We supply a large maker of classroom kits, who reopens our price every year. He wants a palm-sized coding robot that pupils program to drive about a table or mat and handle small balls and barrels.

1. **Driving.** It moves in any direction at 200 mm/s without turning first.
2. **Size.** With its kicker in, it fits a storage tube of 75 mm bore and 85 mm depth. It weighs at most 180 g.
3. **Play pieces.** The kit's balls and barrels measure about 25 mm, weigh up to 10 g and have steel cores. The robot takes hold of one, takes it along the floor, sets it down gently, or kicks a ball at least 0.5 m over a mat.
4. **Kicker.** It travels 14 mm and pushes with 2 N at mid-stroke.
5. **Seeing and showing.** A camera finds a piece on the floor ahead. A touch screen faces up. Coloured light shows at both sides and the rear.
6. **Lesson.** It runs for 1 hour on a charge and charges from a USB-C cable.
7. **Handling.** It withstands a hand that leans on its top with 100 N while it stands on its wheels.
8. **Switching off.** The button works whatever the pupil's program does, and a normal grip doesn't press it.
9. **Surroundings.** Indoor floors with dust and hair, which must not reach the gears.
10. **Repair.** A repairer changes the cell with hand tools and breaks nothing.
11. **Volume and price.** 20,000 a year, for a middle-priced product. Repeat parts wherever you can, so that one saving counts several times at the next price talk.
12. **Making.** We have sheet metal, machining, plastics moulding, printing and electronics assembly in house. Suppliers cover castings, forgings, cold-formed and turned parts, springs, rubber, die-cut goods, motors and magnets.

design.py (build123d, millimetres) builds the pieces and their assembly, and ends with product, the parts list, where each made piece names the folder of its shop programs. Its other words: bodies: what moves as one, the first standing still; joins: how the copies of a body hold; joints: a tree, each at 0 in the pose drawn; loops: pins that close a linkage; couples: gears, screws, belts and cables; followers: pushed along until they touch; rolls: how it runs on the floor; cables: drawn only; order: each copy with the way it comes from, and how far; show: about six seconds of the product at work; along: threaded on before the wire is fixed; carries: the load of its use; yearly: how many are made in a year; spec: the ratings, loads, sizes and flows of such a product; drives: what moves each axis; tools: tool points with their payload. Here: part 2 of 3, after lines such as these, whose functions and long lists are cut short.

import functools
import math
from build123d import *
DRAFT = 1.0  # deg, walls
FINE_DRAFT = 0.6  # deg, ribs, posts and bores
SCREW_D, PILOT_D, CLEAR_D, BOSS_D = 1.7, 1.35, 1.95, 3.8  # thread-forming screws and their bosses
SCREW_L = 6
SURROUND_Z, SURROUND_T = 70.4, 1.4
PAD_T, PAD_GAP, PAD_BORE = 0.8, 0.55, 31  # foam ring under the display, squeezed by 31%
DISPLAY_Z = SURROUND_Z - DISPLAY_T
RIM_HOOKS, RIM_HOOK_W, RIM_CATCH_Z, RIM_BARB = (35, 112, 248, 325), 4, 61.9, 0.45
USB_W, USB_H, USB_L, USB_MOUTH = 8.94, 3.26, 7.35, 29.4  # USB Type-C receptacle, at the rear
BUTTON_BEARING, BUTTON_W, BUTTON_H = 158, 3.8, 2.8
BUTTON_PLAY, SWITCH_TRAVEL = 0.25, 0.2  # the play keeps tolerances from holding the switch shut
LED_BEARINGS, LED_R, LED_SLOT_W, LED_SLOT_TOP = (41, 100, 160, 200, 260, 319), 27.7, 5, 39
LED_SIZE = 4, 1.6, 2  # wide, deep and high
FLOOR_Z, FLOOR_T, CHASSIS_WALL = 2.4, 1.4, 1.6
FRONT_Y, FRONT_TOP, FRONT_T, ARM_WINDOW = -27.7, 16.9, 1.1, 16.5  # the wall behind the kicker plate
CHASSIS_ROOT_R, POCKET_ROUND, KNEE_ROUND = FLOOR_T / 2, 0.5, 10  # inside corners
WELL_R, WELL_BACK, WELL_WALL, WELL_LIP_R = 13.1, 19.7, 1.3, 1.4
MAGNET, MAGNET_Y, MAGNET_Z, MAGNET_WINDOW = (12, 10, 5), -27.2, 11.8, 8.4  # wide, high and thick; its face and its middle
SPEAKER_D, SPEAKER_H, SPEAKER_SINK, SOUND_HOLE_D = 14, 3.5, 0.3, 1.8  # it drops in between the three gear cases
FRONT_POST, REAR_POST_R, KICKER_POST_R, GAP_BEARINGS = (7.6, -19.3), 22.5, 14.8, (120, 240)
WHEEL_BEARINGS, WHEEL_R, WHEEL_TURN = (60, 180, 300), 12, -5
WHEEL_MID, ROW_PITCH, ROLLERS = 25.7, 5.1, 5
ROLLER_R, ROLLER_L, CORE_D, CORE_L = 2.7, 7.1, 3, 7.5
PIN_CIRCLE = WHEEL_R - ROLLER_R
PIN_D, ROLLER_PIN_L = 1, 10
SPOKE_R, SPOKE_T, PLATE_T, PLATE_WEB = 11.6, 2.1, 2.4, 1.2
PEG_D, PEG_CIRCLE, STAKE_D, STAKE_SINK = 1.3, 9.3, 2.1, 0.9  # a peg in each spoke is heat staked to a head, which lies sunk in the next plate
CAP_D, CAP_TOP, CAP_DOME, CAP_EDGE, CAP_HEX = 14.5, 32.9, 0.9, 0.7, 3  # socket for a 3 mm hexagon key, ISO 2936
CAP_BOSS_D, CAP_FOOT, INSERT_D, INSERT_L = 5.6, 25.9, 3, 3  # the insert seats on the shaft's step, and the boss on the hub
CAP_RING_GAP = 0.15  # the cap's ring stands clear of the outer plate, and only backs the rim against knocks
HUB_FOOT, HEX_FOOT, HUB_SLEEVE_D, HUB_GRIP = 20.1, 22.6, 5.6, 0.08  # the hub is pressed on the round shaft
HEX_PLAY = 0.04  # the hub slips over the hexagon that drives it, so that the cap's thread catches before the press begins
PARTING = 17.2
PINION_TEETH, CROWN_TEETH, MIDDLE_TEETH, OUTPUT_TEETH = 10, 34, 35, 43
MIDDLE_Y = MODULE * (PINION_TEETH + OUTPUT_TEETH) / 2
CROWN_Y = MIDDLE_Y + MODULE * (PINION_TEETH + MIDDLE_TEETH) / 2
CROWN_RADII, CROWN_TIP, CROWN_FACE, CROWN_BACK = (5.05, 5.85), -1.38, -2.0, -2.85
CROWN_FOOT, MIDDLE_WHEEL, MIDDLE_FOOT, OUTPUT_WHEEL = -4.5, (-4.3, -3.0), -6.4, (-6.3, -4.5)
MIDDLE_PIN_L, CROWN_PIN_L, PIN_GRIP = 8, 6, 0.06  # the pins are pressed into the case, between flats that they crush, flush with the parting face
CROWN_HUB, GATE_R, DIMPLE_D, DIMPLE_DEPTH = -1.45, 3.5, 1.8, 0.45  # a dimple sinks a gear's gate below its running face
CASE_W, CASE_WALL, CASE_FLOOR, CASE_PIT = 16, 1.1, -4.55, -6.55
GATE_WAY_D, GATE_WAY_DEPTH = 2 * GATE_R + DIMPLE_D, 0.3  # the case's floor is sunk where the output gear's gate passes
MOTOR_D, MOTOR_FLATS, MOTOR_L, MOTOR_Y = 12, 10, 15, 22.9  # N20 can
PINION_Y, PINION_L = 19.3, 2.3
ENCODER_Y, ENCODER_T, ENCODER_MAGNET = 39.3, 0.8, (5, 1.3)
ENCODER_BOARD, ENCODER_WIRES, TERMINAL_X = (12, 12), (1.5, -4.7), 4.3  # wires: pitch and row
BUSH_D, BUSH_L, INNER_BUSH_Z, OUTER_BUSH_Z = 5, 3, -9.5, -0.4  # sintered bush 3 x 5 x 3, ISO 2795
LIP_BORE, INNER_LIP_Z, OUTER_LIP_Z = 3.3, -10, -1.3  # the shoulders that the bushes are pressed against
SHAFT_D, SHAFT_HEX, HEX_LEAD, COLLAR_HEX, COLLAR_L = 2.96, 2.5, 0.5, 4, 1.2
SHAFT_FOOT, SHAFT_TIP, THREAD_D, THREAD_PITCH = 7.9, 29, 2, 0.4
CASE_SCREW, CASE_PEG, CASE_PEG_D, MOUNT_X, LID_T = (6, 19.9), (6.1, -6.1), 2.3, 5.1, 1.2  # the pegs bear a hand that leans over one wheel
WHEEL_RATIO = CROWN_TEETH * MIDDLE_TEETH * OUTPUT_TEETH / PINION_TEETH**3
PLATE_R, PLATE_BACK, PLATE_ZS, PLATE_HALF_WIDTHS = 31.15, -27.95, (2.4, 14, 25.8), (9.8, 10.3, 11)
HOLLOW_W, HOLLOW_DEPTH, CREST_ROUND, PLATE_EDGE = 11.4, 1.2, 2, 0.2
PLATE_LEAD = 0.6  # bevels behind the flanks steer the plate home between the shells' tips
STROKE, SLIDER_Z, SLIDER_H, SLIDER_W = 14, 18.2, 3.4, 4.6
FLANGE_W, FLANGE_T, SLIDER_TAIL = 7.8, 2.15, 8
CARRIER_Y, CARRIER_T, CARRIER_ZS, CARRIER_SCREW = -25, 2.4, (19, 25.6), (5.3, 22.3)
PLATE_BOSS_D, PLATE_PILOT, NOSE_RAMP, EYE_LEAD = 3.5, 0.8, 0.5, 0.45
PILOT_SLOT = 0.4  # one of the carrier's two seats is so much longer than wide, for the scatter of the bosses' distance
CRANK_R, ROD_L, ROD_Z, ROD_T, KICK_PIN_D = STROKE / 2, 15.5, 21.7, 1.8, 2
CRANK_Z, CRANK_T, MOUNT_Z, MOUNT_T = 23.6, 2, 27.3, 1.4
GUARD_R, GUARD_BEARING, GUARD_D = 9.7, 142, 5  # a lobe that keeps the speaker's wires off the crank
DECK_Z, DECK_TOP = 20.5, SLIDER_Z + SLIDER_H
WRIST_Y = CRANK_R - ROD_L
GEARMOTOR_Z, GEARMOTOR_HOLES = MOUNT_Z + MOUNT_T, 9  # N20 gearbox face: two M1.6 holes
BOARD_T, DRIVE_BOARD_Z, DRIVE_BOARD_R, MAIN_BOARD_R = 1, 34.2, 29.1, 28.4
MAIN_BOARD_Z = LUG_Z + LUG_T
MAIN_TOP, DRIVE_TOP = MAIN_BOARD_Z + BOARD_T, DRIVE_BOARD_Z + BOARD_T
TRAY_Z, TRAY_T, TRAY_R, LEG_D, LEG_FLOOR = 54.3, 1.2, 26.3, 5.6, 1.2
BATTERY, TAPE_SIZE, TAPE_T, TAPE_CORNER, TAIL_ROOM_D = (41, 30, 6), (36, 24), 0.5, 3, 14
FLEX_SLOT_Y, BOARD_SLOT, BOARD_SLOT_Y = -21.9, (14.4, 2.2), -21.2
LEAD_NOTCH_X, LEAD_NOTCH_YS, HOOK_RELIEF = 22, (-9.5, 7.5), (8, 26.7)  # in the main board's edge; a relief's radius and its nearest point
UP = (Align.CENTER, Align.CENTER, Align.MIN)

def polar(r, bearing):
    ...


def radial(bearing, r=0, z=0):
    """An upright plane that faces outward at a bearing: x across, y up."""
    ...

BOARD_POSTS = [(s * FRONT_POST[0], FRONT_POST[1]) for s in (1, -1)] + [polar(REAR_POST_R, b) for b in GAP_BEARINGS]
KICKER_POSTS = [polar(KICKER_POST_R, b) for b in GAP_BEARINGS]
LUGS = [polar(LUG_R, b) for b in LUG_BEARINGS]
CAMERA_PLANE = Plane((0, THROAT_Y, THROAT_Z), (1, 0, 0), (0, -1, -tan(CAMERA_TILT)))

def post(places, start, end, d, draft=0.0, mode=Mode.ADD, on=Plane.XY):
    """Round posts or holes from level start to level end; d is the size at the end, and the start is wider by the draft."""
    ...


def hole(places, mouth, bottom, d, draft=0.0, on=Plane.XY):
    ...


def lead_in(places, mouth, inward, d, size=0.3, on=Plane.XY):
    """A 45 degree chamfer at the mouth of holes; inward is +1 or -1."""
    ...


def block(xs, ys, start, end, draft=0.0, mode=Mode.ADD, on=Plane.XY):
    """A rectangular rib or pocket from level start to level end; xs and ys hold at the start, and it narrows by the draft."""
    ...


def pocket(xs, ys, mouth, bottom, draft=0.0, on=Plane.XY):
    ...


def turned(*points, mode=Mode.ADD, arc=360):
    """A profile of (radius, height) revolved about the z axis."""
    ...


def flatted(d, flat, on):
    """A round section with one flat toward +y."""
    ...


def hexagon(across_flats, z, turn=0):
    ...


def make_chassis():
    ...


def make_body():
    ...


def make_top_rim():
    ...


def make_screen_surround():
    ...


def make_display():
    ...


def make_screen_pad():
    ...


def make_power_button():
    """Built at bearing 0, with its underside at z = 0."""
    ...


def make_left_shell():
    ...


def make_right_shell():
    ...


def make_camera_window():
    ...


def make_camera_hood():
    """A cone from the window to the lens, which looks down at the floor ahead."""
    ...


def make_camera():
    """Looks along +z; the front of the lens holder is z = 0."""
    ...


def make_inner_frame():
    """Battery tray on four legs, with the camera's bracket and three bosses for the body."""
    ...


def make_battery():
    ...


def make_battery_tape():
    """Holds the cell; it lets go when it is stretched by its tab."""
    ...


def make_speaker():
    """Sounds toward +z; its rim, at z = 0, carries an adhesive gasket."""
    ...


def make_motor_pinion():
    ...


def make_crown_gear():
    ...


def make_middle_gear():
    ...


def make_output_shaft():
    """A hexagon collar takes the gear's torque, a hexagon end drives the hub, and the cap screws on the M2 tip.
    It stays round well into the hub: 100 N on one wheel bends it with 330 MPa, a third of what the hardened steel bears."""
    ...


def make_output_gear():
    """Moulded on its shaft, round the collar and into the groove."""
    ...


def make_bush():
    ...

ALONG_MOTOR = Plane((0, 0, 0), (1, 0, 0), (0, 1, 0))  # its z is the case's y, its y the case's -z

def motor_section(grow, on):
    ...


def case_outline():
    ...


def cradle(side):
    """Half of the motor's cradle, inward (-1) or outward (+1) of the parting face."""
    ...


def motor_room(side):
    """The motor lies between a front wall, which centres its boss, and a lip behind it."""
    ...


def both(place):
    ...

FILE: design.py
@functools.cache
def case_outside():
    half = cradle(-1)
    with BuildPart() as case:
        extrude(case_outline(), CASE_WALL - CASE_FLOOR, dir=(0, 0, -1), taper=DRAFT)
        add(half)
        post([(0, 0)], CASE_FLOOR, CASE_PIT - CASE_WALL, CASE_W - 0.4, DRAFT)
        chamfer(case.edges().group_by(Axis.Z)[0], 0.6)  # lets the last drive slip in between the other two
        post([(0, MIDDLE_Y)], CASE_FLOOR, CASE_PIT - CASE_WALL, 6.4, DRAFT)
        post([(0, 0)], CASE_PIT, INNER_LIP_Z, BUSH_D + 2.2, DRAFT)
        post([(0, 0)], CASE_PIT - CASE_WALL, CASE_PIT - CASE_WALL - GATE_WAY_DEPTH, GATE_WAY_D, 60)
        post([(0, MIDDLE_Y)], CASE_PIT, -MIDDLE_PIN_L - 0.5, 3)
        post([(0, CROWN_Y)], CASE_FLOOR, -CROWN_PIN_L - 0.9, 3.2, DRAFT)
    return case.part


def make_gear_case():
    """The inner half of a wheel's gearbox."""
    with BuildPart() as case:
        add(case_outside())
        with BuildSketch():
            SlotCenterPoint((0, CROWN_Y / 2), (0, 0), CASE_W - 2 * CASE_WALL + 0.1)
            Rectangle(20, 2 * (CROWN_Y - 2), mode=Mode.INTERSECT)
        extrude(amount=CASE_FLOOR, taper=DRAFT, mode=Mode.SUBTRACT)
        hole([(0, CROWN_Y)], 0, CASE_FLOOR, 2 * CROWN_RADII[1] + 0.8, DRAFT)
        hole([(0, 0)], CASE_FLOOR, CASE_PIT, 13.6)
        hole([(0, MIDDLE_Y)], CASE_FLOOR, CASE_PIT, 4.3)
        add(motor_room(-1), mode=Mode.SUBTRACT)
        hole([(0, 0)], CASE_PIT, INNER_BUSH_Z, BUSH_D - 0.05)
        hole([(0, 0)], CASE_PIT, CASE_PIT - GATE_WAY_DEPTH, GATE_WAY_D, 30)
        lead_in([(0, 0)], CASE_PIT - GATE_WAY_DEPTH, -1, BUSH_D - 0.05)
        hole([(0, 0)], INNER_BUSH_Z, INNER_LIP_Z, LIP_BORE)
        for y, mouth, length in ((MIDDLE_Y, CASE_PIT, MIDDLE_PIN_L), (CROWN_Y, CASE_FLOOR, CROWN_PIN_L)):
            extrude(Pos(0, y) * hexagon(PIN_D - PIN_GRIP, mouth), -length - mouth, mode=Mode.SUBTRACT)
            lead_in([(0, y)], mouth, -1, PIN_D - PIN_GRIP - 0.04, 0.2)
        hole(both(CASE_SCREW), 0, -9, PILOT_D)
        lead_in(both(CASE_SCREW), 0, -1, PILOT_D)
        # the lid's round pegs crush the flats of hexagon holes, which takes up the mouldings' scatter
        for x, y in both(CASE_PEG):
            extrude(Pos(x, y) * hexagon(CASE_PEG_D - 0.04, 0, math.copysign(45, x)), -2.8, mode=Mode.SUBTRACT)
    return case.part


def make_gear_lid():
    """The outer half; its face leans with the draft of the chassis wall that it is screwed to."""
    half, pin_seats = cradle(1), ((MIDDLE_Y, CROWN_TIP + 0.25), (CROWN_Y, CROWN_HUB + 0.15))
    with BuildPart() as lid:
        extrude(case_outline(), LID_T + 1)
        split(bisect_by=Plane(Pos(0, 0, LID_T) * Rot(FINE_DRAFT, 0, 0)), keep=Keep.BOTTOM)
        with BuildSketch(Plane.YZ):  # a bevel clears the fillet at the wall's foot
            Polygon((-CASE_W / 2, LID_T - CHASSIS_ROOT_R), (-CASE_W / 2 + CHASSIS_ROOT_R, LID_T), (-CASE_W / 2, LID_T), align=None)
        extrude(amount=CASE_W, both=True, mode=Mode.SUBTRACT)
        pocket((-9, 9), (CASE_SCREW[1] - 1.9, MOTOR_Y + 1), 3, LID_T)  # a level seat for the screws' heads
        add(half)
        post([(0, 0)], PINION_Y - 1.5, MOTOR_Y - 1, 6.6, on=ALONG_MOTOR)
        pocket((-4, 4), (0, 30), 0, -4)
        post([(0, 0)], 0, OUTER_LIP_Z, BUSH_D + 2)
        post(both((MOUNT_X, 0)), 0, OUTPUT_WHEEL[1] + 0.3, BOSS_D - 0.4, FINE_DRAFT)
        for y, mouth in pin_seats:
            post([(0, y)], 0, mouth, 2.8)
        post([(0, MIDDLE_Y - 1.7)], 0, MIDDLE_WHEEL[1] + 0.15, 1.5)
        post(both(CASE_PEG), 0, -1.9, CASE_PEG_D)
        post(both(CASE_PEG), -1.9, -2.2, CASE_PEG_D - 0.35, 30)
        add(motor_room(1), mode=Mode.SUBTRACT)
        pocket((-4.5, 4.5), (MOTOR_Y + MOTOR_L, ENCODER_Y), 0, 7)  # room for the wires' ends under the encoder board
        hole([(0, 0)], 3, OUTER_BUSH_Z, BUSH_D - 0.05)
        hole([(0, 0)], OUTER_BUSH_Z, OUTER_LIP_Z, LIP_BORE)
        for y, mouth in pin_seats:
            hole([(0, y)], mouth, 0.3, PIN_D + 0.04)
            lead_in([(0, y)], mouth, 1, PIN_D + 0.04)
        hole(both((MOUNT_X, 0)), 3, -5, PILOT_D)
        hole(both(CASE_SCREW), 3, -1, CLEAR_D)
    return lid.part


def motor_can(front, terminal_l):
    """An N20 can from level front along +z, with its rear boss and two terminals."""
    extrude(motor_section(0, Plane.XY.offset(front)), MOTOR_L)
    post([(0, 0)], front + MOTOR_L, front + MOTOR_L + 1.4, 4.6)
    for side in (1, -1):
        block((side * TERMINAL_X - 0.15, side * TERMINAL_X + 0.15), (-0.45, 0.45), front + MOTOR_L, front + MOTOR_L + terminal_l)


def make_wheel_motor():
    """The front face is z = 0, and the shaft points to -z."""
    with BuildPart() as motor:
        motor_can(0, 2.5)
        post([(0, 0)], 0, -0.8, 4)
        hole([(0, 0)], -1, MOTOR_L + 2, PIN_D + 0.06)
    return motor.part


ENCODER_MAGNET_Y = ENCODER_Y + ENCODER_T + 0.4


def make_wheel_rotor():
    """A straight knurl at the front end bites into the pinion."""
    tip = PINION_Y - MOTOR_Y
    with BuildPart() as rotor:
        post([(0, 0)], tip, ENCODER_MAGNET_Y + ENCODER_MAGNET[1] - MOTOR_Y, PIN_D)
        with BuildSketch(Plane.XY.offset(tip + 0.3)):
            with PolarLocations(PIN_D / 2 - 0.04, 8):
                RegularPolygon(0.08, 4)
        extrude(amount=PINION_L - 0.6)
    return rotor.part


def make_encoder_magnet():
    with BuildPart() as magnet:
        post([(0, 0)], 0, ENCODER_MAGNET[1], ENCODER_MAGNET[0])
        hole([(0, 0)], 0, ENCODER_MAGNET[1], PIN_D + 0.04)
    return magnet.part


def make_kicker_gearmotor():
    """N20 gearmotor: the gearbox's face is z = 0, and the shaft points to -z."""
    with BuildPart() as motor:
        block((-6, 6), (-5, 5), 0, 9)
        fillet(motor.edges().filter_by(Axis.Z), 0.6)
        motor_can(9, 1.5)
        post([(0, 0)], 0, -0.7, 4)
        hole([(0, 0)], -1, 4, 3.06)
        hole(both((GEARMOTOR_HOLES / 2, 0)), 0, 2.4, 1.6)
    return motor.part


def make_kicker_shaft():
    foot = CRANK_Z - GEARMOTOR_Z
    with BuildPart() as shaft:
        post([(0, 0)], foot, 3.9, 3)
        pocket((-2, 2), (-2, -1), foot, -1.2)
    return shaft.part


# ---------------------------------------------------------------- wheels
def star(z):
    """Five spokes, one toward +y, with a bay for a roller between each two."""
    with BuildSketch(Plane.XY.offset(z), mode=Mode.PRIVATE) as spokes:
        Circle(SPOKE_R)
        with PolarLocations(PIN_CIRCLE - ROLLER_R - 0.3, ROLLERS, start_angle=270):
            RectangleRounded(8, CORE_L + 0.3, 1.2, align=(Align.MIN, Align.CENTER), mode=Mode.SUBTRACT)
    return spokes.sketch


def pin_slots(z, turn=0):
    """Square slots for the rollers' pins, half in each of the two plates that meet at level z."""
    with Locations((0, 0, z)):
        with PolarLocations(PIN_CIRCLE, ROLLERS, start_angle=270 + turn):
            Box(PIN_D + 0.04, ROLLER_PIN_L + 0.1, PIN_D + 0.04, mode=Mode.SUBTRACT)


def pegs(turn=0):
    return [polar(PEG_CIRCLE, 180 + turn + k * 360 / ROLLERS) for k in range(ROLLERS)]


# A peg's end as cones of (length, diameter at the end, draft): moulded 1.5 diameters proud, and staked to a head of the same volume
PEG_END, STAKE_HEAD = ((1.8, PEG_D, 0), (0.2, PEG_D - 0.4, 45)), ((0.55, STAKE_D, 0), (0.25, STAKE_D - 0.5, 45))


def stand_pegs(level, way, through, end):
    """Pegs from a level, upward (+1) or downward (-1), for a plate that is so thick."""
    for length, d, draft in ((through - STAKE_SINK, PEG_D, 0), *end):
        post(pegs(), level, level + way * length, d, draft)
        level += way * length


def peg_holes(places, mouth, back):
    """With a lead-in where the pegs enter, and a seat for each head above."""
    hole(places, mouth, back, PEG_D + 0.1)
    hole(places, back, back - STAKE_SINK, STAKE_D + 0.05)
    lead_in(places, mouth, 1, PEG_D + 0.1, 0.15)


def make_hub_centre(peg_end=STAKE_HEAD):
    """The middle of a wheel's three plates; z = 0 lies between the rows."""
    face, foot, step, floor = ROW_PITCH / 2, HUB_FOOT - WHEEL_MID, HEX_FOOT - WHEEL_MID, CAP_FOOT - WHEEL_MID
    with BuildPart() as hub:
        extrude(star(-face) & Rot(0, 0, 180) * star(-face), ROW_PITCH)
        extrude(star(face - SPOKE_T), SPOKE_T)
        extrude(Rot(0, 0, 180) * star(-face), SPOKE_T)
        post([(0, 0)], -face, foot, HUB_SLEEVE_D)
        hole([(0, 0)], face, floor, 8.4, DRAFT)
        hole([(0, 0)], foot, step, SHAFT_D - HUB_GRIP)
        lead_in([(0, 0)], foot, 1, SHAFT_D - HUB_GRIP)
        extrude(hexagon(SHAFT_HEX + HEX_PLAY, step), floor - step, mode=Mode.SUBTRACT)
        pin_slots(face)
        pin_slots(-face, 180)
        peg_holes(pegs(180), -face, SPOKE_T - face)
        stand_pegs(face, 1, PLATE_T, peg_end)
    return hub.part


@functools.cache
def hub_plate():
    """z = 0 is the face that lies on the hub's centre."""
    with BuildPart() as plate:
        extrude(star(0), PLATE_T)
        fillet(plate.edges().group_by(Axis.Z)[-1].filter_by(GeomType.CIRCLE).filter_by(lambda e: e.radius > SPOKE_R - 1), 0.8)
        hole([(0, 0)], PLATE_T, PLATE_WEB, 14.2, 20)
        pin_slots(0)
        hole([(0, 0)], 0, PLATE_T, CAP_BOSS_D + 0.2)
    return plate.part


def make_hub_side():
    """The outer plate."""
    with BuildPart() as plate:
        add(hub_plate())
        peg_holes(pegs(), 0, PLATE_T)
    return plate.part


def make_hub_back(peg_end=STAKE_HEAD):
    """The inner plate. The wheel is stacked on it, and all ten pegs are staked from above."""
    with BuildPart() as plate:
        add(hub_plate())
        stand_pegs(0, -1, SPOKE_T, peg_end)
    return plate.part


def make_roller_core():
    with BuildPart() as core:
        post([(0, 0)], -CORE_L / 2, CORE_L / 2, CORE_D)
        hole([(0, 0)], -CORE_L / 2, CORE_L / 2, PIN_D + 0.12)
    return core.part


def make_roller_tyre():
    """A barrel whose outline is an arc of the wheel's rim."""
    end = math.sqrt(WHEEL_R**2 - (ROLLER_L / 2) ** 2) - PIN_CIRCLE
    with BuildPart() as tyre:
        with BuildSketch(Plane.XZ):
            with BuildLine():
                Polyline((end, -ROLLER_L / 2), (CORE_D / 2, -ROLLER_L / 2), (CORE_D / 2, ROLLER_L / 2), (end, ROLLER_L / 2))
                ThreePointArc((end, ROLLER_L / 2), (ROLLER_R, 0), (end, -ROLLER_L / 2))
            make_face()
        revolve(axis=Axis.Z)
    return tyre.part


def make_wheel_cap():
    """A domed nut: its boss draws the hub on to the shaft, with no load on the gearbox, and is tightened on the shaft's step; z counts as along the axle."""
    r, rim, seat = CAP_D / 2, CAP_TOP - CAP_DOME, WHEEL_MID + ROW_PITCH / 2 + PLATE_WEB + CAP_RING_GAP
    under = rim - CAP_EDGE
    with BuildPart() as cap:
        with BuildSketch(Plane.XZ):
            with BuildLine():
                Polyline((r, rim), (r, under), (6.4, under), (6.3, seat), (5.3, seat), (5.2, under - 0.3), (CAP_BOSS_D / 2 + 0.05, under - 0.3),
                         (CAP_BOSS_D / 2 - 0.05, CAP_FOOT), (0, CAP_FOOT), (0, CAP_TOP))
                TangentArc((0, CAP_TOP), (r, rim), tangent=(1, 0))
            make_face()
        revolve(axis=Axis.Z)
        fillet(cap.edges().filter_by(GeomType.CIRCLE).filter_by_position(Axis.Z, rim - 0.01, rim + 0.01), 0.25)
        extrude(hexagon(CAP_HEX + 0.08, CAP_TOP, 30), -2.3, mode=Mode.SUBTRACT)
        hole([(0, 0)], CAP_FOOT, CAP_FOOT + INSERT_L + 0.7, INSERT_D - 0.05)
    return cap.part


# ---------------------------------------------------------------- kicker
def plate_outline(inset, on):
    """The plate seen from the front, with its flanks drawn in by an inset."""
    with BuildSketch(on, mode=Mode.PRIVATE) as outline:
        with BuildLine():
            flanks = [ThreePointArc(*[(s * (w - inset), z) for w, z in zip(PLATE_HALF_WIDTHS, PLATE_ZS)]) for s in (1, -1)]
            Line(flanks[0] @ 0, flanks[1] @ 0)
            Line(flanks[0] @ 1, flanks[1] @ 1)
        make_face()
    return outline.sketch


def make_kicker_plate():
    """Follows the drum; the upright hollow centres a ball or barrel."""
    x, edge, (screw_x, _) = HOLLOW_W / 2, 12, CARRIER_SCREW
    crest, side = -math.sqrt(PLATE_R**2 - x**2), -math.sqrt(PLATE_R**2 - edge**2)
    with BuildPart() as plate:
        with BuildSketch() as section:
            with BuildLine():
                RadiusArc((edge, side), (x, crest), PLATE_R)
                ThreePointArc((x, crest), (0, crest + HOLLOW_DEPTH), (-x, crest))
                RadiusArc((-x, crest), (-edge, side), PLATE_R)
                Polyline((-edge, side), (-edge, PLATE_BACK), (-9, PLATE_BACK), (-x - 1, PLATE_BACK - 0.9), (1 - x, PLATE_BACK - 0.9), (-2, PLATE_BACK), (2, PLATE_BACK),
                         (x - 1, PLATE_BACK - 0.9), (x + 1, PLATE_BACK - 0.9), (9, PLATE_BACK), (edge, PLATE_BACK), (edge, side))
            make_face()
            fillet(section.vertices().group_by(Axis.Y)[0], CREST_ROUND)
        extrude(amount=PLATE_ZS[-1])
        chamfer([e for e in plate.edges().group_by(Axis.Z)[-1] if e.geom_type == GeomType.CIRCLE], PLATE_EDGE)
        loft([plate_outline(inset, radial(0, depth - PLATE_BACK)) for inset, depth in ((PLATE_LEAD, 0), (0, PLATE_LEAD), (0, 4))], ruled=True, mode=Mode.INTERSECT)
        # two bosses are pilots in the carrier, and their upright ribs bear on it over its whole height
        post(both(CARRIER_SCREW), 29.2, -CARRIER_Y - PLATE_PILOT, PLATE_BOSS_D, FINE_DRAFT, on=radial(0))
        for s in (1, -1):
            block((s * screw_x - 0.6, s * screw_x + 0.6), (CARRIER_ZS[0] + 0.1, CARRIER_ZS[1] - 0.1), 29.2, -CARRIER_Y, FINE_DRAFT, on=radial(0))
        hole(both(CARRIER_SCREW), -CARRIER_Y - PLATE_PILOT, 29.2, PILOT_D, on=radial(0))
        lead_in(both(CARRIER_SCREW), -CARRIER_Y - PLATE_PILOT, 1, PILOT_D, on=radial(0))
    return plate.part


def make_kicker_slider():
    """The pale arm behind the plate: a T section with a carrier in front and a pin for the rod."""
    reach, pin_top = CARRIER_SCREW[0] + 2.7, ROD_Z + ROD_T
    with BuildPart() as slider:
        block((-SLIDER_W / 2, SLIDER_W / 2), (CARRIER_Y, SLIDER_TAIL), SLIDER_Z, DECK_TOP)
        block((-FLANGE_W / 2, FLANGE_W / 2), (CARRIER_Y, SLIDER_TAIL), SLIDER_Z, SLIDER_Z + FLANGE_T)
        chamfer(slider.edges().filter_by(Axis.Z).group_by(Axis.Y)[-1].filter_by(lambda e: abs(e.center().X) > SLIDER_W / 2 + 0.1), 0.6)
        # the carrier's wings ride well above the guide's nose
        block((-reach, reach), CARRIER_ZS, -CARRIER_Y - CARRIER_T, -CARRIER_Y, on=radial(0))
        # a round seat places the plate, and a slotted one keeps it level
        placing, levelling = both(CARRIER_SCREW)
        for d, depth, draft in ((CLEAR_D, CARRIER_T, 0), (PLATE_BOSS_D + 0.06, PLATE_PILOT, 0), (PLATE_BOSS_D + 0.46, 0.2, 45)):
            with BuildSketch(radial(0, -CARRIER_Y)):
                with Locations(placing):
                    Circle(d / 2)
                with Locations(levelling):
                    SlotCenterToCenter(PILOT_SLOT, d)
            extrude(amount=-depth, taper=draft, mode=Mode.SUBTRACT)
        post([(0, WRIST_Y)], DECK_TOP, pin_top - EYE_LEAD, KICK_PIN_D)
        post([(0, WRIST_Y)], pin_top - EYE_LEAD, pin_top, KICK_PIN_D - 2 * EYE_LEAD, 45)
    return slider.part


def make_kicker_rod():
    """Each eye is countersunk on the side that its pin comes from, and finds it from 0.95 mm off."""
    eyes, bore = [(0, 0), (0, ROD_L)], KICK_PIN_D + 0.12
    with BuildPart() as rod:
        block((-1.3, 1.3), (0, ROD_L), 0, ROD_T)
        post(eyes, 0, ROD_T, KICK_PIN_D + 2.1)
        hole(eyes, 0, ROD_T, bore)
        lead_in(eyes[:1], 0, 1, bore, EYE_LEAD)
        lead_in(eyes[1:], ROD_T, -1, bore, EYE_LEAD)
    return rod.part


def make_kicker_crank():
    """Pressed on the gearmotor's flatted shaft; a small magnet in its arm marks the home position."""
    top, pin_end = MOUNT_Z - CRANK_Z - 0.3, ROD_Z - CRANK_Z
    with BuildPart() as crank:
        with BuildSketch():
            SlotCenterPoint((0, CRANK_R / 2), (0, 0), 3.9)
        extrude(amount=CRANK_T)
        post([(0, 0)], 0, top, 5.3, FINE_DRAFT)
        post([(0, CRANK_R)], 0, pin_end + EYE_LEAD, KICK_PIN_D)
        post([(0, CRANK_R)], pin_end + EYE_LEAD, pin_end, KICK_PIN_D - 2 * EYE_LEAD, 45)
        extrude(Rot(0, 0, 180) * flatted(2.97, 0.99, Plane.XY), top, mode=Mode.SUBTRACT)
        hole([(0, CRANK_R)], CRANK_T, CRANK_T - 1, 2.06)
    return crank.part


CHANNEL = FLANGE_W / 2 + 0.14  # half the width of the slider's channel
GUIDE_BRIDGES = (-20.8, -19), (-12.4, -10.2), (6.2, 8.4)  # under the slider; between them the lips hold it down
NOSE_BACK, GUIDE_DECK_R, MOUNT_R, CUP_D, CUP_H = -17.5, 8.5, 9.5, 7.7, 2.4


def spider(z, hub_r, width):
    """A disc with an arm to each of the kicker's two posts."""
    with BuildSketch(Plane.XY.offset(z), mode=Mode.PRIVATE) as outline:
        Circle(hub_r)
        with Locations(polar(GUARD_R, GUARD_BEARING)):
            Circle(GUARD_D / 2)
        for x, y in KICKER_POSTS:
            SlotCenterPoint((x / 2, y / 2), (0, 0), width)
    return outline.sketch


def make_kicker_guide():
    """The slider's channel; its deck carries the rod, and its nose shuts the magnet's pocket."""
    floor, wall, front, rear = SLIDER_Z - 0.05, CHANNEL + 1.05, GUIDE_BRIDGES[0][0], GUIDE_BRIDGES[-1][1]
    with BuildPart() as guide:
        extrude(spider(DECK_Z, GUIDE_DECK_R, 6.2), DECK_TOP - DECK_Z)
        block((-wall, wall), (front, NOSE_BACK + 0.1), FRONT_TOP, DECK_TOP, FINE_DRAFT)
        for end in (DECK_TOP, FRONT_TOP):
            block((-wall, wall), (NOSE_BACK, rear), DECK_Z, end, FINE_DRAFT)
        block((-FRONT_POST[0], FRONT_POST[0]), (FRONT_Y + 0.3, NOSE_BACK), FRONT_TOP, floor)
        chamfer(guide.edges().group_by(Axis.Y)[0].sort_by(Axis.Z)[-1], NOSE_RAMP)
        hole(BOARD_POSTS[:2], FRONT_TOP, floor, BOSS_D + 0.5)
        post(KICKER_POSTS, DECK_Z, DECK_Z - 1, 5.8)
        hole(KICKER_POSTS, DECK_Z - 1, DECK_Z, BOSS_D + 0.15)
        # two cups centre the mount's legs before the crank's pin reaches the rod
        post(KICKER_POSTS, DECK_Z, DECK_TOP + CUP_H, CUP_D, FINE_DRAFT)
        hole(KICKER_POSTS, DECK_TOP + CUP_H, DECK_TOP, LEG_D + 0.1, FINE_DRAFT)
        lead_in(KICKER_POSTS, DECK_TOP + CUP_H, -1, LEG_D + 0.14, 0.4)
        hole(KICKER_POSTS, DECK_Z, DECK_TOP, CLEAR_D)
        pocket((-SLIDER_W / 2 - 0.15, SLIDER_W / 2 + 0.15), (front - 1, rear + 1), DECK_TOP, floor, FINE_DRAFT)
        for ys in GUIDE_BRIDGES:
            pocket((-CHANNEL, CHANNEL), (ys[0] - (ys[0] == front), ys[1] + (ys[1] == rear)), DECK_TOP, floor, FINE_DRAFT)
        for (_, start), (end, _) in zip(GUIDE_BRIDGES, GUIDE_BRIDGES[1:]):
            for side in (1, -1):
                pocket((side * (SLIDER_W / 2 + 0.05), side * CHANNEL), (start - 0.07, end + 0.07), FRONT_TOP, DECK_Z, FINE_DRAFT)
    return guide.part


HOME_SENSOR = (4, 3, 1.5)


def make_kicker_mount():
    """Carries the gearmotor over the crank; its keel keeps the rod on the slider's pin."""
    nose = CARRIER_Y + CARRIER_T + 0.4
    with BuildPart() as mount:
        extrude(spider(MOUNT_Z, MOUNT_R, 5.8), MOUNT_T)
        block((-2, 2), (nose, 0), MOUNT_Z, GEARMOTOR_Z)
        block((-0.65, 0.65), (nose, -9.6), MOUNT_Z, CRANK_Z, FINE_DRAFT)
        post(KICKER_POSTS, MOUNT_Z, DECK_TOP, LEG_D, FINE_DRAFT)
        hole(KICKER_POSTS, GEARMOTOR_Z, DECK_TOP + LEG_FLOOR, 3.5, FINE_DRAFT)
        hole(KICKER_POSTS, GEARMOTOR_Z, DECK_TOP, CLEAR_D)
        hole([(0, 0)], GEARMOTOR_Z, MOUNT_Z, 4.1)
        hole(both((GEARMOTOR_HOLES / 2, 0)), GEARMOTOR_Z, MOUNT_Z, 1.8)
        pocket((-HOME_SENSOR[0] / 2 - 0.1, HOME_SENSOR[0] / 2 + 0.1), (CRANK_R - HOME_SENSOR[1] / 2 - 0.1, CRANK_R + HOME_SENSOR[1] / 2 + 0.1), GEARMOTOR_Z, GEARMOTOR_Z - 0.4)
    return mount.part


def make_home_sensor():
    with BuildPart() as sensor:
        Box(*HOME_SENSOR, align=UP)
        chamfer(sensor.edges().filter_by(Axis.Y).group_by(Axis.Z)[-1], 0.6)
    return sensor.part


# ---------------------------------------------------------------- standard parts
def make_screw(length, d=SCREW_D, head_h=1.4, point=True):
    """A cross-recessed pan head screw; the head bears on z = 0."""
    r = d / 2
    tip = [(0.15, -length), (r, -length + 0.8 * d)] if point else [(r - 0.2, -length), (r, -length + 0.2)]
    with BuildPart() as screw:
        turned((0, -length), *tip, (r, 0), (1.6, 0), (1.6, head_h / 2), (1.1, head_h), (0, head_h))
        for xs, ys in (((-0.85, 0.85), (-0.2, 0.2)), ((-0.2, 0.2), (-0.85, 0.85))):
            pocket(xs, ys, head_h, head_h - 0.7)
    return screw.part


def make_round(d, length, edge):
    """A dowel pin or a disc magnet, standing on z = 0."""
    with BuildPart() as part:
        post([(0, 0)], 0, length, d)
        chamfer(part.edges().filter_by(GeomType.CIRCLE), edge)
    return part.part


def make_holding_magnet():
    """A block that stands on z = 0; it pulls a barrel's steel core with about 80 mN through the plate, three times the barrel's drag."""
    with BuildPart() as magnet:
        Box(*MAGNET, align=UP)
        fillet(magnet.edges(), 0.3)
    return magnet.part


def make_insert():
    with BuildPart() as insert:
        post([(0, 0)], -INSERT_L, 0, INSERT_D)
        hole([(0, 0)], -INSERT_L, 0, THREAD_D)
    return insert.part


# ---------------------------------------------------------------- boards and connectors
def beside(bearing, r, across, turn):
    """A place on a board as (x, y, angle), counted from a bearing."""
    x, y, _ = radial(bearing, r).from_local_coords((across, 0))
    return x, y, bearing + turn

# On the drive board, JST SH top entry: pins and place
DRIVE_SOCKETS = {"left": (6, beside(60, 18.4, 11.5, -90)), "rear": (6, beside(180, 18.4, 11.5, -90)), "right": (6, beside(300, 18.4, -11.5, 90)),
                 "kicker": (5, beside(240, 14.7, 0, 90)), "speaker": (2, beside(120, 13.2, -0.7, 90)), "harness": (10, beside(180, 16.9, -11.5, 90))}
# On the main board; a socket's mouth faces the angle, as a bearing. The plugs of harness and cell have 9 mm and more of free run behind them.
MAIN_SOCKETS = {"harness": (9, 8.7, 90), "battery": (9.5, -3.6, 90), "camera": (0, -12, 0), "display": (-1.5, 11.2, 180),
                "usb": (0, USB_MOUTH - USB_L / 2, 180), "switch": beside(BUTTON_BEARING, 25.35, 0, 0)}
SOCKET_H, SOCKET_DEPTH, PLUG_HEAD = 4.25, 3.25, 1.8


def make_drive_board():
    """A C round the drives, open in front for the camera."""
    with BuildPart() as board:
        with BuildSketch() as outline:
            Circle(DRIVE_BOARD_R)
            Circle(9.6, mode=Mode.SUBTRACT)
            with PolarLocations(16.2, len(WHEEL_BEARINGS), start_angle=WHEEL_BEARINGS[0] - 90):
                Rectangle(15.2, CASE_W + 0.8, mode=Mode.SUBTRACT)
            with Locations((0, 8.25)):
                Rectangle(20, 4.9)  # bridge behind the kicker's motor
            Polygon((0, 0), (-5, -8), (-5, -22.5), (-11, -30), (11, -30), (5, -22.5), (5, -8), align=None, mode=Mode.SUBTRACT)
            Polygon((0, 0), (-9, -5), (-9, -14), (9, -14), (9, -5), align=None, mode=Mode.SUBTRACT)
            fillet(outline.vertices(), 0.6)
        extrude(amount=BOARD_T)
        hole(BOARD_POSTS, 0, BOARD_T, CLEAR_D + 0.05)
    return board.part


def make_main_board():
    """A notch wider than the plugs takes the leads of harness and cell, a slot the camera's flat cable, and four reliefs the rim's hooks."""
    relief_r, relief_at = HOOK_RELIEF
    with BuildPart() as board:
        with BuildSketch() as outline:
            Circle(MAIN_BOARD_R)
            with Locations(*[polar(relief_at + relief_r, bearing) for bearing in RIM_HOOKS]):
                Circle(relief_r, mode=Mode.SUBTRACT)
            with Locations((LEAD_NOTCH_X, LEAD_NOTCH_YS[0])):
                Rectangle(10, LEAD_NOTCH_YS[1] - LEAD_NOTCH_YS[0], align=(Align.MIN, Align.MIN), mode=Mode.SUBTRACT)
            fillet(outline.vertices().filter_by_position(Axis.X, LEAD_NOTCH_X - 0.1, MAIN_BOARD_R).filter_by_position(Axis.Y, LEAD_NOTCH_YS[0] - 0.1, LEAD_NOTCH_YS[1] + 0.1), 1)
            with Locations((0, BOARD_SLOT_Y)):
                RectangleRounded(*BOARD_SLOT, 0.8, mode=Mode.SUBTRACT)
        extrude(amount=BOARD_T)
        hole(LUGS, 0, BOARD_T, CLEAR_D + 0.05)
    return board.part


def make_encoder_board():
    """Soldered on a wheel motor's terminals; -y is the robot's outside."""
    with BuildPart() as board:
        with BuildSketch():
            with Locations((0, 0.1)):
                RectangleRounded(*ENCODER_BOARD, 1)
        extrude(amount=ENCODER_T)
        hole([(0, 0)], 0, ENCODER_T, 1.6)
        hole(both((TERMINAL_X, 0)), 0, ENCODER_T, 1.1)
    return board.part


def make_socket(pins, pitch=1.0, thick=2.9, long=SOCKET_H):
    """A wire socket with its mouth toward +z; a rib on one side keys the plug."""
    half, floor = (pins * pitch + 2) / 2, long - SOCKET_DEPTH
    with BuildPart() as socket:
        block((-half, half), (-thick / 2, thick / 2), 0, long)
        pocket((-half + 0.55, half - 0.55), (-thick / 2 + 0.4, thick / 2 - 0.4), long, floor)
        block((-half + 0.55, -half + 1), (-thick / 2 + 0.4, -thick / 2 + 0.8), floor, long)
    return socket.part


def make_plug(pins, pitch=1.0, thick=2.9, long=SOCKET_H):
    """Drawn as it sits in its socket."""
    half, floor = (pins * pitch + 2) / 2, long - SOCKET_DEPTH
    with BuildPart() as plug:
        block((-half + 0.54, half - 0.54), (-thick / 2 + 0.39, thick / 2 - 0.39), floor + 0.1, long)
        pocket((-half, -half + 1.05), (-thick / 2, -thick / 2 + 0.85), floor, long)
        block((-half + 0.1, half - 0.1), (-thick / 2 + 0.2, thick / 2 - 0.2), long, long + PLUG_HEAD)
    return plug.part


BATTERY_PLUG = dict(pins=3, pitch=1.5, thick=2, long=6.1)


def make_flex_socket(pins):
    """Hirose FH12, for a flat cable of 0.5 pitch; the mouth faces -y."""
    half = pins / 4
    with BuildPart() as socket:
        block((-half - 1.55, half + 1.55), (-4.4, 1.2), 0, 2)
        pocket((-half - 0.3, half + 0.3), (-4.4, -0.5), 0.6, 1.1)
    return socket.part


def make_usb_socket():
    """USB Type-C receptacle; the mouth faces -y."""
    mouth = radial(0, USB_L / 2, USB_H / 2)
    with BuildPart() as socket:
        with BuildSketch(mouth):
            RectangleRounded(USB_W, USB_H, 1.5)
        extrude(amount=-USB_L)
        with BuildSketch(mouth):
            RectangleRounded(8.34, 2.56, 1.2)
        extrude(amount=-6.2, mode=Mode.SUBTRACT)
        block((-3.35, 3.35), (-0.35, 0.35), -6.2, -1.75, on=mouth)
        block((-4, 4), (-2.4, 3.4), 0, 0.3)
    return socket.part


def make_switch():
    """Side-push tact switch; its plunger points to -y."""
    with BuildPart() as switch:
        block((-1.75, 1.75), (-1.45, 1.45), 0, 1.35)
        pocket((-0.9, 0.9), (-1.45, -0.5 + SWITCH_TRAVEL), 0.25, 1.15)
    return switch.part


def make_switch_plunger():
    with BuildPart() as plunger:
        block((-0.85, 0.85), (-2.15, -0.5), 0.3, 1.1)
    return plunger.part


def make_led():
    """Side-firing; it shines toward -y, through a slot in the body."""
    with BuildPart() as led:
        Box(*LED_SIZE, align=UP)
    return led.part


# ---------------------------------------------------------------- places
AXLES = [radial(b, 0, WHEEL_R).location for b in WHEEL_BEARINGS]
CASES = [axle * Pos(0, 0, PARTING) for axle in AXLES]
WHEELS = [axle * Rot(0, 0, WHEEL_TURN) for axle in AXLES]
MOTORS = [case * ALONG_MOTOR.location for case in CASES]
MIDDLE_RATIO, CROWN_RATIO, ROTOR_RATIO = -OUTPUT_TEETH / PINION_TEETH, -MIDDLE_TEETH / PINION_TEETH, CROWN_TEETH / PINION_TEETH
MIDDLES = [case * Pos(0, MIDDLE_Y) * Rot(0, 0, WHEEL_TURN * MIDDLE_RATIO) for case in CASES]
CROWNS = [case * Pos(0, CROWN_Y) * Rot(0, 0, WHEEL_TURN * MIDDLE_RATIO * CROWN_RATIO) for case in CASES]
ROTORS = [motor * Rot(0, 0, WHEEL_TURN * WHEEL_RATIO) for motor in MOTORS]
ROLLER_PLACES = [wheel * Rot(0, 0, first + k * 360 / ROLLERS) * Pos(PIN_CIRCLE, 0, WHEEL_MID + row * ROW_PITCH / 2) * Rot(90, 0, 0)
                 for wheel in WHEELS for row, first in ((1, 270), (-1, 90)) for k in range(ROLLERS)]
MOUNT_SCREWS = [axle * Pos(x, y, WELL_BACK) for axle in AXLES for x, y in both((MOUNT_X, 0))]
CASE_SCREWS = [case * Pos(x, y, LID_T) for case in CASES for x, y in both(CASE_SCREW)]
UPRIGHT_SCREWS = [Pos(x, y, z) for places, z in ((KICKER_POSTS, DECK_TOP + LEG_FLOOR), (BOARD_POSTS, DRIVE_TOP + LEG_FLOOR), (LUGS, MAIN_TOP)) for x, y in places]
PLATE_SCREWS = [radial(180, CARRIER_Y + CARRIER_T).location * Pos(x, z) for x, z in both(CARRIER_SCREW)]
ON_DRIVE = {name: Pos(x, y, DRIVE_TOP) * Rot(0, 0, turn) * Pos(0, 0.45) for name, (_, (x, y, turn)) in DRIVE_SOCKETS.items()}
ON_MAIN = {name: Pos(x, y, MAIN_TOP) * Rot(0, 0, turn) for name, (x, y, turn) in MAIN_SOCKETS.items()}
HARNESS_TOP = ON_MAIN["harness"] * Pos(0, 1.68, 1.45) * Rot(90, 0, 0)
BATTERY_SOCKET = ON_MAIN["battery"] * Pos(0, 2.78, 1) * Rot(90, 0, 0)
BATTERY_Z = TRAY_Z + TRAY_T + TAPE_T
SPEAKER_Z = FLOOR_Z + FLOOR_T - SPEAKER_SINK
DRIVE_NAMES = "left", "rear", "right"


def copies(piece, places):
    return [place * piece for place in places]


if __name__ == "__main__":
    assembly = Compound(children=[
        Location() * make_chassis(),  # Chassis-1
        Location() * make_body(),  # Body-1
        Location() * make_top_rim(),  # Top rim-1
        Location() * make_left_shell(),  # Left shell-1
        Location() * make_right_shell(),  # Right shell-1
        Pos(0, 0, SURROUND_Z) * make_screen_surround(),  # Screen surround-1
        Pos(0, 0, DISPLAY_Z) * make_display(),  # Display-1
        Pos(0, 0, DISPLAY_Z - PAD_GAP) * make_screen_pad(),  # Screen pad-1
        Location() * make_camera_window(),  # Camera window-1
        Location() * make_camera_hood(),  # Camera hood-1
        CAMERA_PLANE.location * make_camera(),  # Camera-1
        Location() * make_inner_frame(),  # Inner frame-1
        Pos(0, 0, TRAY_Z + TRAY_T) * make_battery_tape(),  # Battery tape-1
        Pos(0, 0, BATTERY_Z) * make_battery(),  # Battery-1
        Pos(0, 0, SPEAKER_Z) * Rot(180, 0, 0) * make_speaker(),  # Speaker-1
        Pos(0, 0, MAIN_TOP + 0.1) * Rot(0, 0, BUTTON_BEARING) * make_power_button(),  # Power button-1
        *copies(make_gear_case(), CASES),  # Gear case
        *copies(make_gear_lid(), CASES),  # Gear lid
        *copies(make_bush(), [case * Pos(0, 0, z) for case in CASES for z in (INNER_BUSH_Z, OUTER_BUSH_Z)]),  # Bush
        *copies(make_round(PIN_D, MIDDLE_PIN_L, 0.1), [case * Pos(0, MIDDLE_Y, -MIDDLE_PIN_L) for case in CASES]),  # Middle pin
        *copies(make_round(PIN_D, CROWN_PIN_L, 0.1), [case * Pos(0, CROWN_Y, -CROWN_PIN_L) for case in CASES]),  # Crown pin
        *copies(make_output_shaft(), WHEELS),  # Output shaft
        *copies(make_output_gear(), [wheel * Pos(0, 0, PARTING) for wheel in WHEELS]),  # Output gear
        *copies(make_middle_gear(), MIDDLES),  # Middle gear
        *copies(make_crown_gear(), CROWNS),  # Crown gear
        *copies(make_motor_pinion(), [rotor * Pos(0, 0, PINION_Y) for rotor in ROTORS]),  # Motor pinion
        *copies(make_wheel_motor(), [motor * Pos(0, 0, MOTOR_Y) for motor in MOTORS]),  # Wheel motor
        *copies(make_wheel_rotor(), [rotor * Pos(0, 0, MOTOR_Y) for rotor in ROTORS]),  # Wheel motor rotor
        *copies(make_encoder_board(), [motor * Pos(0, 0, ENCODER_Y) for motor in MOTORS]),  # Encoder board
        *copies(make_encoder_magnet(), [rotor * Pos(0, 0, ENCODER_MAGNET_Y) for rotor in ROTORS]),  # Encoder magnet
        *copies(make_hub_centre(), [wheel * Pos(0, 0, WHEEL_MID) for wheel in WHEELS]),  # Hub centre
        *copies(make_hub_side(), [wheel * Pos(0, 0, WHEEL_MID + ROW_PITCH / 2) for wheel in WHEELS]),  # Hub side
        *copies(make_hub_back(), [wheel * Pos(0, 0, WHEEL_MID - ROW_PITCH / 2) * Rot(180, 0, 0) for wheel in WHEELS]),  # Hub back
        *copies(make_round(PIN_D, ROLLER_PIN_L, 0.1), [place * Pos(0, 0, -ROLLER_PIN_L / 2) for place in ROLLER_PLACES]),  # Roller pin
        *copies(make_roller_core(), ROLLER_PLACES),  # Roller core
        *copies(make_roller_tyre(), ROLLER_PLACES),  # Roller tyre
        *copies(make_wheel_cap(), WHEELS),  # Wheel cap
        *copies(make_insert(), [wheel * Pos(0, 0, CAP_FOOT) * Rot(180, 0, 0) for wheel in WHEELS]),  # Cap insert
        Location() * make_kicker_plate(),  # Kicker plate-1
        Location() * make_kicker_slider(),  # Kicker slider-1
        Pos(0, WRIST_Y, ROD_Z) * make_kicker_rod(),  # Kicker rod-1
        Pos(0, 0, CRANK_Z) * make_kicker_crank(),  # Kicker crank-1
        Location() * make_kicker_guide(),  # Kicker guide-1
        Location() * make_kicker_mount(),  # Kicker mount-1
        Pos(0, 0, GEARMOTOR_Z) * make_kicker_gearmotor(),  # Kicker gearmotor-1
        Pos(0, 0, GEARMOTOR_Z) * make_kicker_shaft(),  # Kicker gearmotor shaft-1
        Pos(0, CRANK_R, CRANK_Z + CRANK_T - 1) * make_round(2, 1, 0.2),  # Home magnet-1
        Pos(0, CRANK_R, GEARMOTOR_Z - 0.4) * make_home_sensor(),  # Home sensor-1
        radial(0, -MAGNET_Y - MAGNET[2], MAGNET_Z).location * make_holding_magnet(),  # Holding magnet-1
        Pos(0, 0, DRIVE_BOARD_Z) * make_drive_board(),  # Drive board-1
        *copies(make_led(), [Pos(*polar(LED_R, b), DRIVE_TOP) * Rot(0, 0, b) for b in LED_BEARINGS]),  # LED
        Pos(0, 0, MAIN_BOARD_Z) * make_main_board(),  # Main board-1
        *copies(make_socket(6), [ON_DRIVE[name] for name in DRIVE_NAMES]),  # Motor socket
        *copies(make_plug(6), [ON_DRIVE[name] for name in DRIVE_NAMES]),  # Motor plug
        ON_DRIVE["kicker"] * make_socket(5),  # Kicker socket-1
        ON_DRIVE["kicker"] * make_plug(5),  # Kicker plug-1
        ON_DRIVE["speaker"] * make_socket(2),  # Speaker socket-1
        ON_DRIVE["speaker"] * make_plug(2),  # Speaker plug-1
        ON_DRIVE["harness"] * make_socket(10),  # Lower harness socket-1
        HARNESS_TOP * make_socket(10),  # Upper harness socket-1
        *copies(make_plug(10), [ON_DRIVE["harness"], HARNESS_TOP]),  # Harness plug
        BATTERY_SOCKET * make_socket(**BATTERY_PLUG),  # Battery socket-1
        BATTERY_SOCKET * make_plug(**BATTERY_PLUG),  # Battery plug-1
        ON_MAIN["camera"] * make_flex_socket(24),  # Camera socket-1
        ON_MAIN["display"] * make_flex_socket(14),  # Display socket-1
        ON_MAIN["usb"] * make_usb_socket(),  # USB socket-1
        ON_MAIN["switch"] * make_switch(),  # Power switch-1
        ON_MAIN["switch"] * make_switch_plunger(),  # Power switch plunger-1
        *copies(make_screw(SCREW_L), CASE_SCREWS + MOUNT_SCREWS + UPRIGHT_SCREWS + PLATE_SCREWS),  # Screw
        *copies(make_screw(3, 1.6, 1.3, False), [Pos(x, y, MOUNT_Z) * Rot(180, 0, 0) for x, y in both((GEARMOTOR_HOLES / 2, 0))]),  # Gearmotor screw
    ])


# ---------------------------------------------------------------- product
def made(folder, material, finish, **more):
    return {"folder": folder, "material": material, "finish": finish, **more}


def bought(name, finish, material, grams, **more):
    return {"bought": name, "finish": finish, "material": material, "grams": grams, **more}


def point(place, *at):
    return [round(v, 4) for v in (place * Pos(*at)).position]


def way(place, *along):
    return [round(v, 5) for v in (place * Pos(*along)).position - place.position]


def put(names, along=(0, 0, 1), travel=60):
    return {"put": [names] if isinstance(names, str) else list(names), "from": list(along), "travel": travel}


def group(name, first, *steps):
    return {"group": name, "steps": [{"put": [first] if isinstance(first, str) else first}, *steps]}


def several(name, first, count):
    return [f"{name}-{first + k}" for k in range(count)]


BLACK, GLOSS_BLACK, NATURAL = "#242424 plastic", "#141414 plastic", "#e9e6dc plastic"
WHEEL_MOTOR = "brushed DC motor N20, 3.7 V, 10500 rpm, 0.65 mN m and 0.5 A at stall, shaft at both ends, knurled in front"
KICKER_MOTOR = "geared DC motor N20 15:1, 3.7 V, 1240 rpm, 18 mN m and 1 A at stall, short flatted shaft"
TACT_SWITCH = "side-push tact switch Panasonic EVQP7A, 12 V 50 mA"
PIECES = {
    "Chassis": made("chassis", "PC-ABS", "#6c7477 plastic"),
    "Body": made("body", "ABS", BLACK),
    "Top rim": made("top_rim", "ABS", "#2e2e2e plastic"),
    "Left shell": made("left_shell", "PC", "#ececea plastic"),
    "Right shell": made("right_shell", "PC", "#ececea plastic"),
    "Screen surround": made("screen_surround", "PC", GLOSS_BLACK),
    "Screen pad": made("screen_pad", "foam", "black foam"),
    "Camera window": made("camera_window", "PC", "clear"),
    "Camera hood": made("camera_hood", "ABS", "#4c4c4c plastic"),
    "Inner frame": made("inner_frame", "ABS", "#50555a plastic"),
    "Battery tape": made("battery_tape", "foam", "white foam"),
    "Power button": made("power_button", "ABS", "#6c7477 plastic"),
    "Gear case": made("gear_case", "PC-ABS", "#3c4044 plastic"),
    "Gear lid": made("gear_lid", "PC-ABS", "#3c4044 plastic"),
    "Output shaft": made("output_shaft", "bolt steel 23MnB4", "nickel"),
    "Output gear": made("output_gear", "acetal (POM)", "white plastic"),
    "Middle gear": made("middle_gear", "PA6", NATURAL),
    "Crown gear": made("crown_gear", "acetal (POM)", "white plastic"),
    "Motor pinion": made("motor_pinion", "PA6", NATURAL),
    "Hub centre": made("hub_centre", "PA6", GLOSS_BLACK, set=True),
    "Hub side": made("hub_side", "PA6", GLOSS_BLACK),
    "Hub back": made("hub_back", "PA6", GLOSS_BLACK, set=True),
    "Roller core": made("roller_core", "PA6", GLOSS_BLACK),
    "Roller tyre": made("roller_tyre", "TPE", "black rubber"),
    "Wheel cap": made("wheel_cap", "PC-ABS", "#1e1e1e plastic"),
    "Kicker plate": made("kicker_plate", "PC-ABS", BLACK),
    "Kicker slider": made("kicker_slider", "acetal (POM)", "#d8d8d4 plastic"),
    "Kicker rod": made("kicker_rod", "PA6", NATURAL),
    "Kicker crank": made("kicker_crank", "PC-ABS", "#3c4044 plastic"),
    "Kicker guide": made("kicker_guide", "PC-ABS", "#6c7477 plastic"),
    "Kicker mount": made("kicker_mount", "PC-ABS", "#3c4044 plastic"),
    "Drive board": made("drive_board", "FR4", "green"),
    "Main board": made("main_board", "FR4", "green"),
    "Encoder board": made("encoder_board", "FR4", "green"),
    "Display": bought("round touch display module 1.28 inch, 240 x 240, 3.3 V 0.15 W", "#565d61 plastic", "glass", 8),
    "Camera": bought("camera module 320 x 240, 2.8 V 0.1 W, 24-way flat cable", "#202020 plastic", "ABS", 0.8),
    "Battery": bought("lithium-ion pouch cell 603040, 3.7 V 800 mAh, 4 A peak, with protection circuit and NTC thermistor", "aluminium", "aluminium", 17),
    "Speaker": bought("speaker 14 mm, 8 ohm 0.5 W, with adhesive gasket", "zinc steel", "steel", 1.5),
    "Wheel motor": bought(WHEEL_MOTOR, "zinc steel", "steel", 4.9),
    "Wheel motor rotor": bought(WHEEL_MOTOR, "stainless steel", "steel", 0.13),
    "Encoder magnet": bought("encoder magnet disc 5 x 1.3, six poles, 1 mm bore", "#303030 plastic", "bonded neodymium", 0.15),
    "Kicker gearmotor": bought(KICKER_MOTOR, "brass", "steel", 9, threads=[
        {"male": False, "d": 1.6, "pitch": 0.35, "from": [x, y, 0], "to": [x, y, 2.4]} for x, y in both((GEARMOTOR_HOLES / 2, 0))]),
    "Kicker gearmotor shaft": bought(KICKER_MOTOR, "stainless steel", "steel", 0.5),
    "Home sensor": bought("linear Hall sensor DRV5055A1, TO-92, 3.3 V", "black plastic", "epoxy", 0.1),
    "LED": bought("side-firing RGB LED 4020, addressable, for a 4.5 V supply", "white plastic", "epoxy", 0.02),
    "Bush": bought("oiled sintered bronze bush ISO 2795 3 x 5 x 3", "bronze", "sintered bronze", 0.25),
    "Motor socket": bought("JST SH socket BM06B, 6 pins, 1 A", NATURAL, "PA6", 0.1),
    "Motor plug": bought("JST SH plug, 6 pins, 1 A", "white plastic", "PA6", 0.05),
    "Kicker socket": bought("JST SH socket BM05B, 5 pins, 1 A", NATURAL, "PA6", 0.1),
    "Kicker plug": bought("JST SH plug, 5 pins, 1 A", "white plastic", "PA6", 0.05),
    "Speaker socket": bought("JST SH socket BM02B, 2 pins, 1 A", NATURAL, "PA6", 0.05),
    "Speaker plug": bought("JST SH plug, 2 pins, 1 A", "white plastic", "PA6", 0.03),
    "Lower harness socket": bought("JST SH socket BM10B, 10 pins, 1 A", NATURAL, "PA6", 0.15),
    "Upper harness socket": bought("JST SH socket SM10B, 10 pins, 1 A", NATURAL, "PA6", 0.15),
    "Harness plug": bought("JST SH plug, 10 pins, 1 A", "white plastic", "PA6", 0.08),
    "Battery socket": bought("Molex Pico-Lock socket 504050, 3 pins, 3.5 A", "black plastic", "PA6", 0.15),
    "Battery plug": bought("Molex Pico-Lock plug 504051, 3 pins, 3.5 A", "black plastic", "PA6", 0.06),
    "Camera socket": bought("flat cable socket Hirose FH12, 24 pins", NATURAL, "PA6", 0.25),
    "Display socket": bought("flat cable socket Hirose FH12, 14 pins", NATURAL, "PA6", 0.2),
    "USB socket": bought("USB Type-C receptacle GCT USB4105, 5 V 3 A", "stainless steel", "stainless steel", 0.8),
    "Power switch": bought(TACT_SWITCH, "stainless steel", "PA6", 0.03),
    "Power switch plunger": bought(TACT_SWITCH, "black plastic", "PA6", 0.01),
    "Roller pin": bought("hardened dowel pin ISO 8734, 1 x 10", "steel", "bearing steel 100Cr6", 0.06),
    "Holding magnet": bought("neodymium block magnet N42, 12 x 10 x 5, nickel plated", "nickel", "neodymium", 4.5),
    "Home magnet": {"bought": "MAGNET 2x1"},
    "Middle pin": {"bought": "ISO2338 1x8"},
    "Crown pin": {"bought": "ISO2338 1x6"},
    "Cap insert": {"bought": "INSERT M2x3"},
    "Screw": {"bought": "TAPPING 1.7x6"},
    "Gearmotor screw": {"bought": "ISO7045 M1.6x3"},  # these and the output shafts' tips carry a nylon locking patch, which isn't drawn
}

BODIES = {"chassis": ["Chassis-1"]}
JOINS, JOINTS, COUPLES, DRIVES, DRIVE_GROUPS, WHEEL_STEPS = [], [], [], [], [], []
for k, name in enumerate(DRIVE_NAMES):
    n, axle = k + 1, AXLES[k]
    out, back = way(axle, 0, 0, 1), way(axle, 0, 0, -1)
    wheel, middle, crown, rotor = (f"{name} {part}" for part in ("wheel", "middle gear", "crown gear", "rotor"))
    (inner_bush, outer_bush), gear_pins = several("Bush", 2 * k + 1, 2), [f"Middle pin-{n}", f"Crown pin-{n}"]
    rollers = range(2 * ROLLERS * k + 1, 2 * ROLLERS * n + 1)
    BODIES[wheel] = [f"{piece}-{n}" for piece in ("Output shaft", "Output gear", "Hub centre", "Hub side", "Hub back", "Wheel cap", "Cap insert")] + [f"Roller pin-{r}" for r in rollers]
    BODIES[middle], BODIES[crown] = [f"Middle gear-{n}"], [f"Crown gear-{n}"]
    BODIES[rotor] = [f"{piece}-{n}" for piece in ("Wheel motor rotor", "Motor pinion", "Encoder magnet")]
    for body, place, z in ((wheel, axle, WHEEL_MID), (middle, MIDDLES[k], MIDDLE_WHEEL[0]), (crown, CROWNS[k], CROWN_BACK), (rotor, MOTORS[k], MOTOR_Y)):
        JOINTS.append({"name": body, "type": "hinge", "on": "chassis", "moves": body, "at": point(place, 0, 0, z), "axis": way(place, 0, 0, 1)})
    COUPLES += [{"follows": middle, "drive": wheel, "ratio": MIDDLE_RATIO, "between": [f"Middle gear-{n}", f"Output gear-{n}"]},
                {"follows": crown, "drive": middle, "ratio": CROWN_RATIO, "between": [f"Crown gear-{n}", f"Middle gear-{n}"]},
                {"follows": rotor, "drive": crown, "ratio": ROTOR_RATIO, "between": [f"Motor pinion-{n}", f"Crown gear-{n}"]}]
    # Behind bridge and resettable fuse the motor starts with 0.42 A, 0.55 mN m: 20 mN m through 51:1 at 72%. 10500 rpm gives 205 rpm, 258 mm/s at the rim.
    DRIVES.append({"joint": wheel, "by": [f"Wheel motor-{n}", f"Wheel motor rotor-{n}"], "rated": 0.006, "peak": 0.02, "speed": 1200, "brake": False})
    JOINS += [[inner_bush, f"Gear case-{n}", "press"], [outer_bush, f"Gear lid-{n}", "press"],
              [f"Output gear-{n}", f"Output shaft-{n}", "overmould"], [f"Motor pinion-{n}", f"Wheel motor rotor-{n}", "press"],
              [f"Encoder magnet-{n}", f"Wheel motor rotor-{n}", "glue"], [f"Encoder board-{n}", f"Wheel motor-{n}", "solder"],
              *[[pin, f"Gear case-{n}", "press"] for pin in gear_pins], [f"Hub centre-{n}", f"Output shaft-{n}", "press"],
              [f"Hub back-{n}", f"Hub centre-{n}", "stake"], [f"Hub centre-{n}", f"Hub side-{n}", "stake"], [f"Motor socket-{n}", "Drive board-1", "solder"],
              [f"Cap insert-{n}", f"Wheel cap-{n}", "press"],  # set hot, so that the plastic flows into its knurl
              [f"Motor plug-{n}", f"Motor socket-{n}", "press"]]  # held by its contacts and a detent
    DRIVE_GROUPS += [
        group(f"{name} shaft", f"Output shaft-{n}", put(f"Output gear-{n}", out, 20)),
        group(f"{name} motor", [f"Wheel motor-{n}", f"Wheel motor rotor-{n}"], put(f"Motor pinion-{n}", (0, 0, -1), 6),
              put(f"Encoder board-{n}", travel=6), put(f"Encoder magnet-{n}", travel=4)),
        group(f"{name} lid", f"Gear lid-{n}", put(outer_bush, out, 8)),
        group(f"{name} drive", f"Gear case-{n}", put([inner_bush, *gear_pins], out, 14), put(f"@{name} shaft", out, 14), put(f"Middle gear-{n}", out, 20),
              put(f"Crown gear-{n}", out, 20), put(f"@{name} motor", out, 20), put(f"@{name} lid", out, 20), put(several("Screw", 2 * k + 1, 2), out, 14)),
        {"put": [f"@{name} drive"], "path": [way(axle, 0, 0, WELL_BACK - WELL_WALL - 0.15 - SHAFT_TIP), [0, 0, 60]]},
        put(several("Screw", 2 * k + 7, 2), out, 20)]
    for r in rollers:
        place, body = ROLLER_PLACES[r - 1], f"{name} roller {r - rollers[0] + 1}"
        BODIES[body] = [f"Roller core-{r}", f"Roller tyre-{r}"]
        JOINTS.append({"name": body, "type": "hinge", "on": wheel, "moves": body, "at": point(place, 0, 0, 0), "axis": way(place, 0, 0, 1)})
        JOINS.append([f"Roller tyre-{r}", f"Roller core-{r}", "overmould"])
        WHEEL_STEPS.append(group(body, f"Roller core-{r}", put(f"Roller tyre-{r}", way(place, 0, 0, 1), 9), put(f"Roller pin-{r}", way(place, 0, 0, 1), 11)))
    WHEEL_STEPS += [
        group(wheel, f"Hub back-{n}", *[put(f"@{name} roller {ROLLERS + j + 1}", out, 9) for j in range(ROLLERS)], put(f"Hub centre-{n}", out, 9),
              *[put(f"@{name} roller {j + 1}", out, 9) for j in range(ROLLERS)], put(f"Hub side-{n}", out, 6)),
        put(f"@{wheel}", out, 16),
        group(f"{name} cap", f"Wheel cap-{n}", put(f"Cap insert-{n}", back, 5)),
        put(f"@{name} cap", out, 10)]

BODIES |= {"kicker": ["Kicker plate-1", "Kicker slider-1", *several("Screw", 22, 2)], "kicker rod": ["Kicker rod-1"],
           "kicker crank": ["Kicker crank-1", "Kicker gearmotor shaft-1", "Home magnet-1"],
           "power button": ["Power button-1"], "switch plunger": ["Power switch plunger-1"]}
BUTTON_IN = [*polar(-1, BUTTON_BEARING), 0]
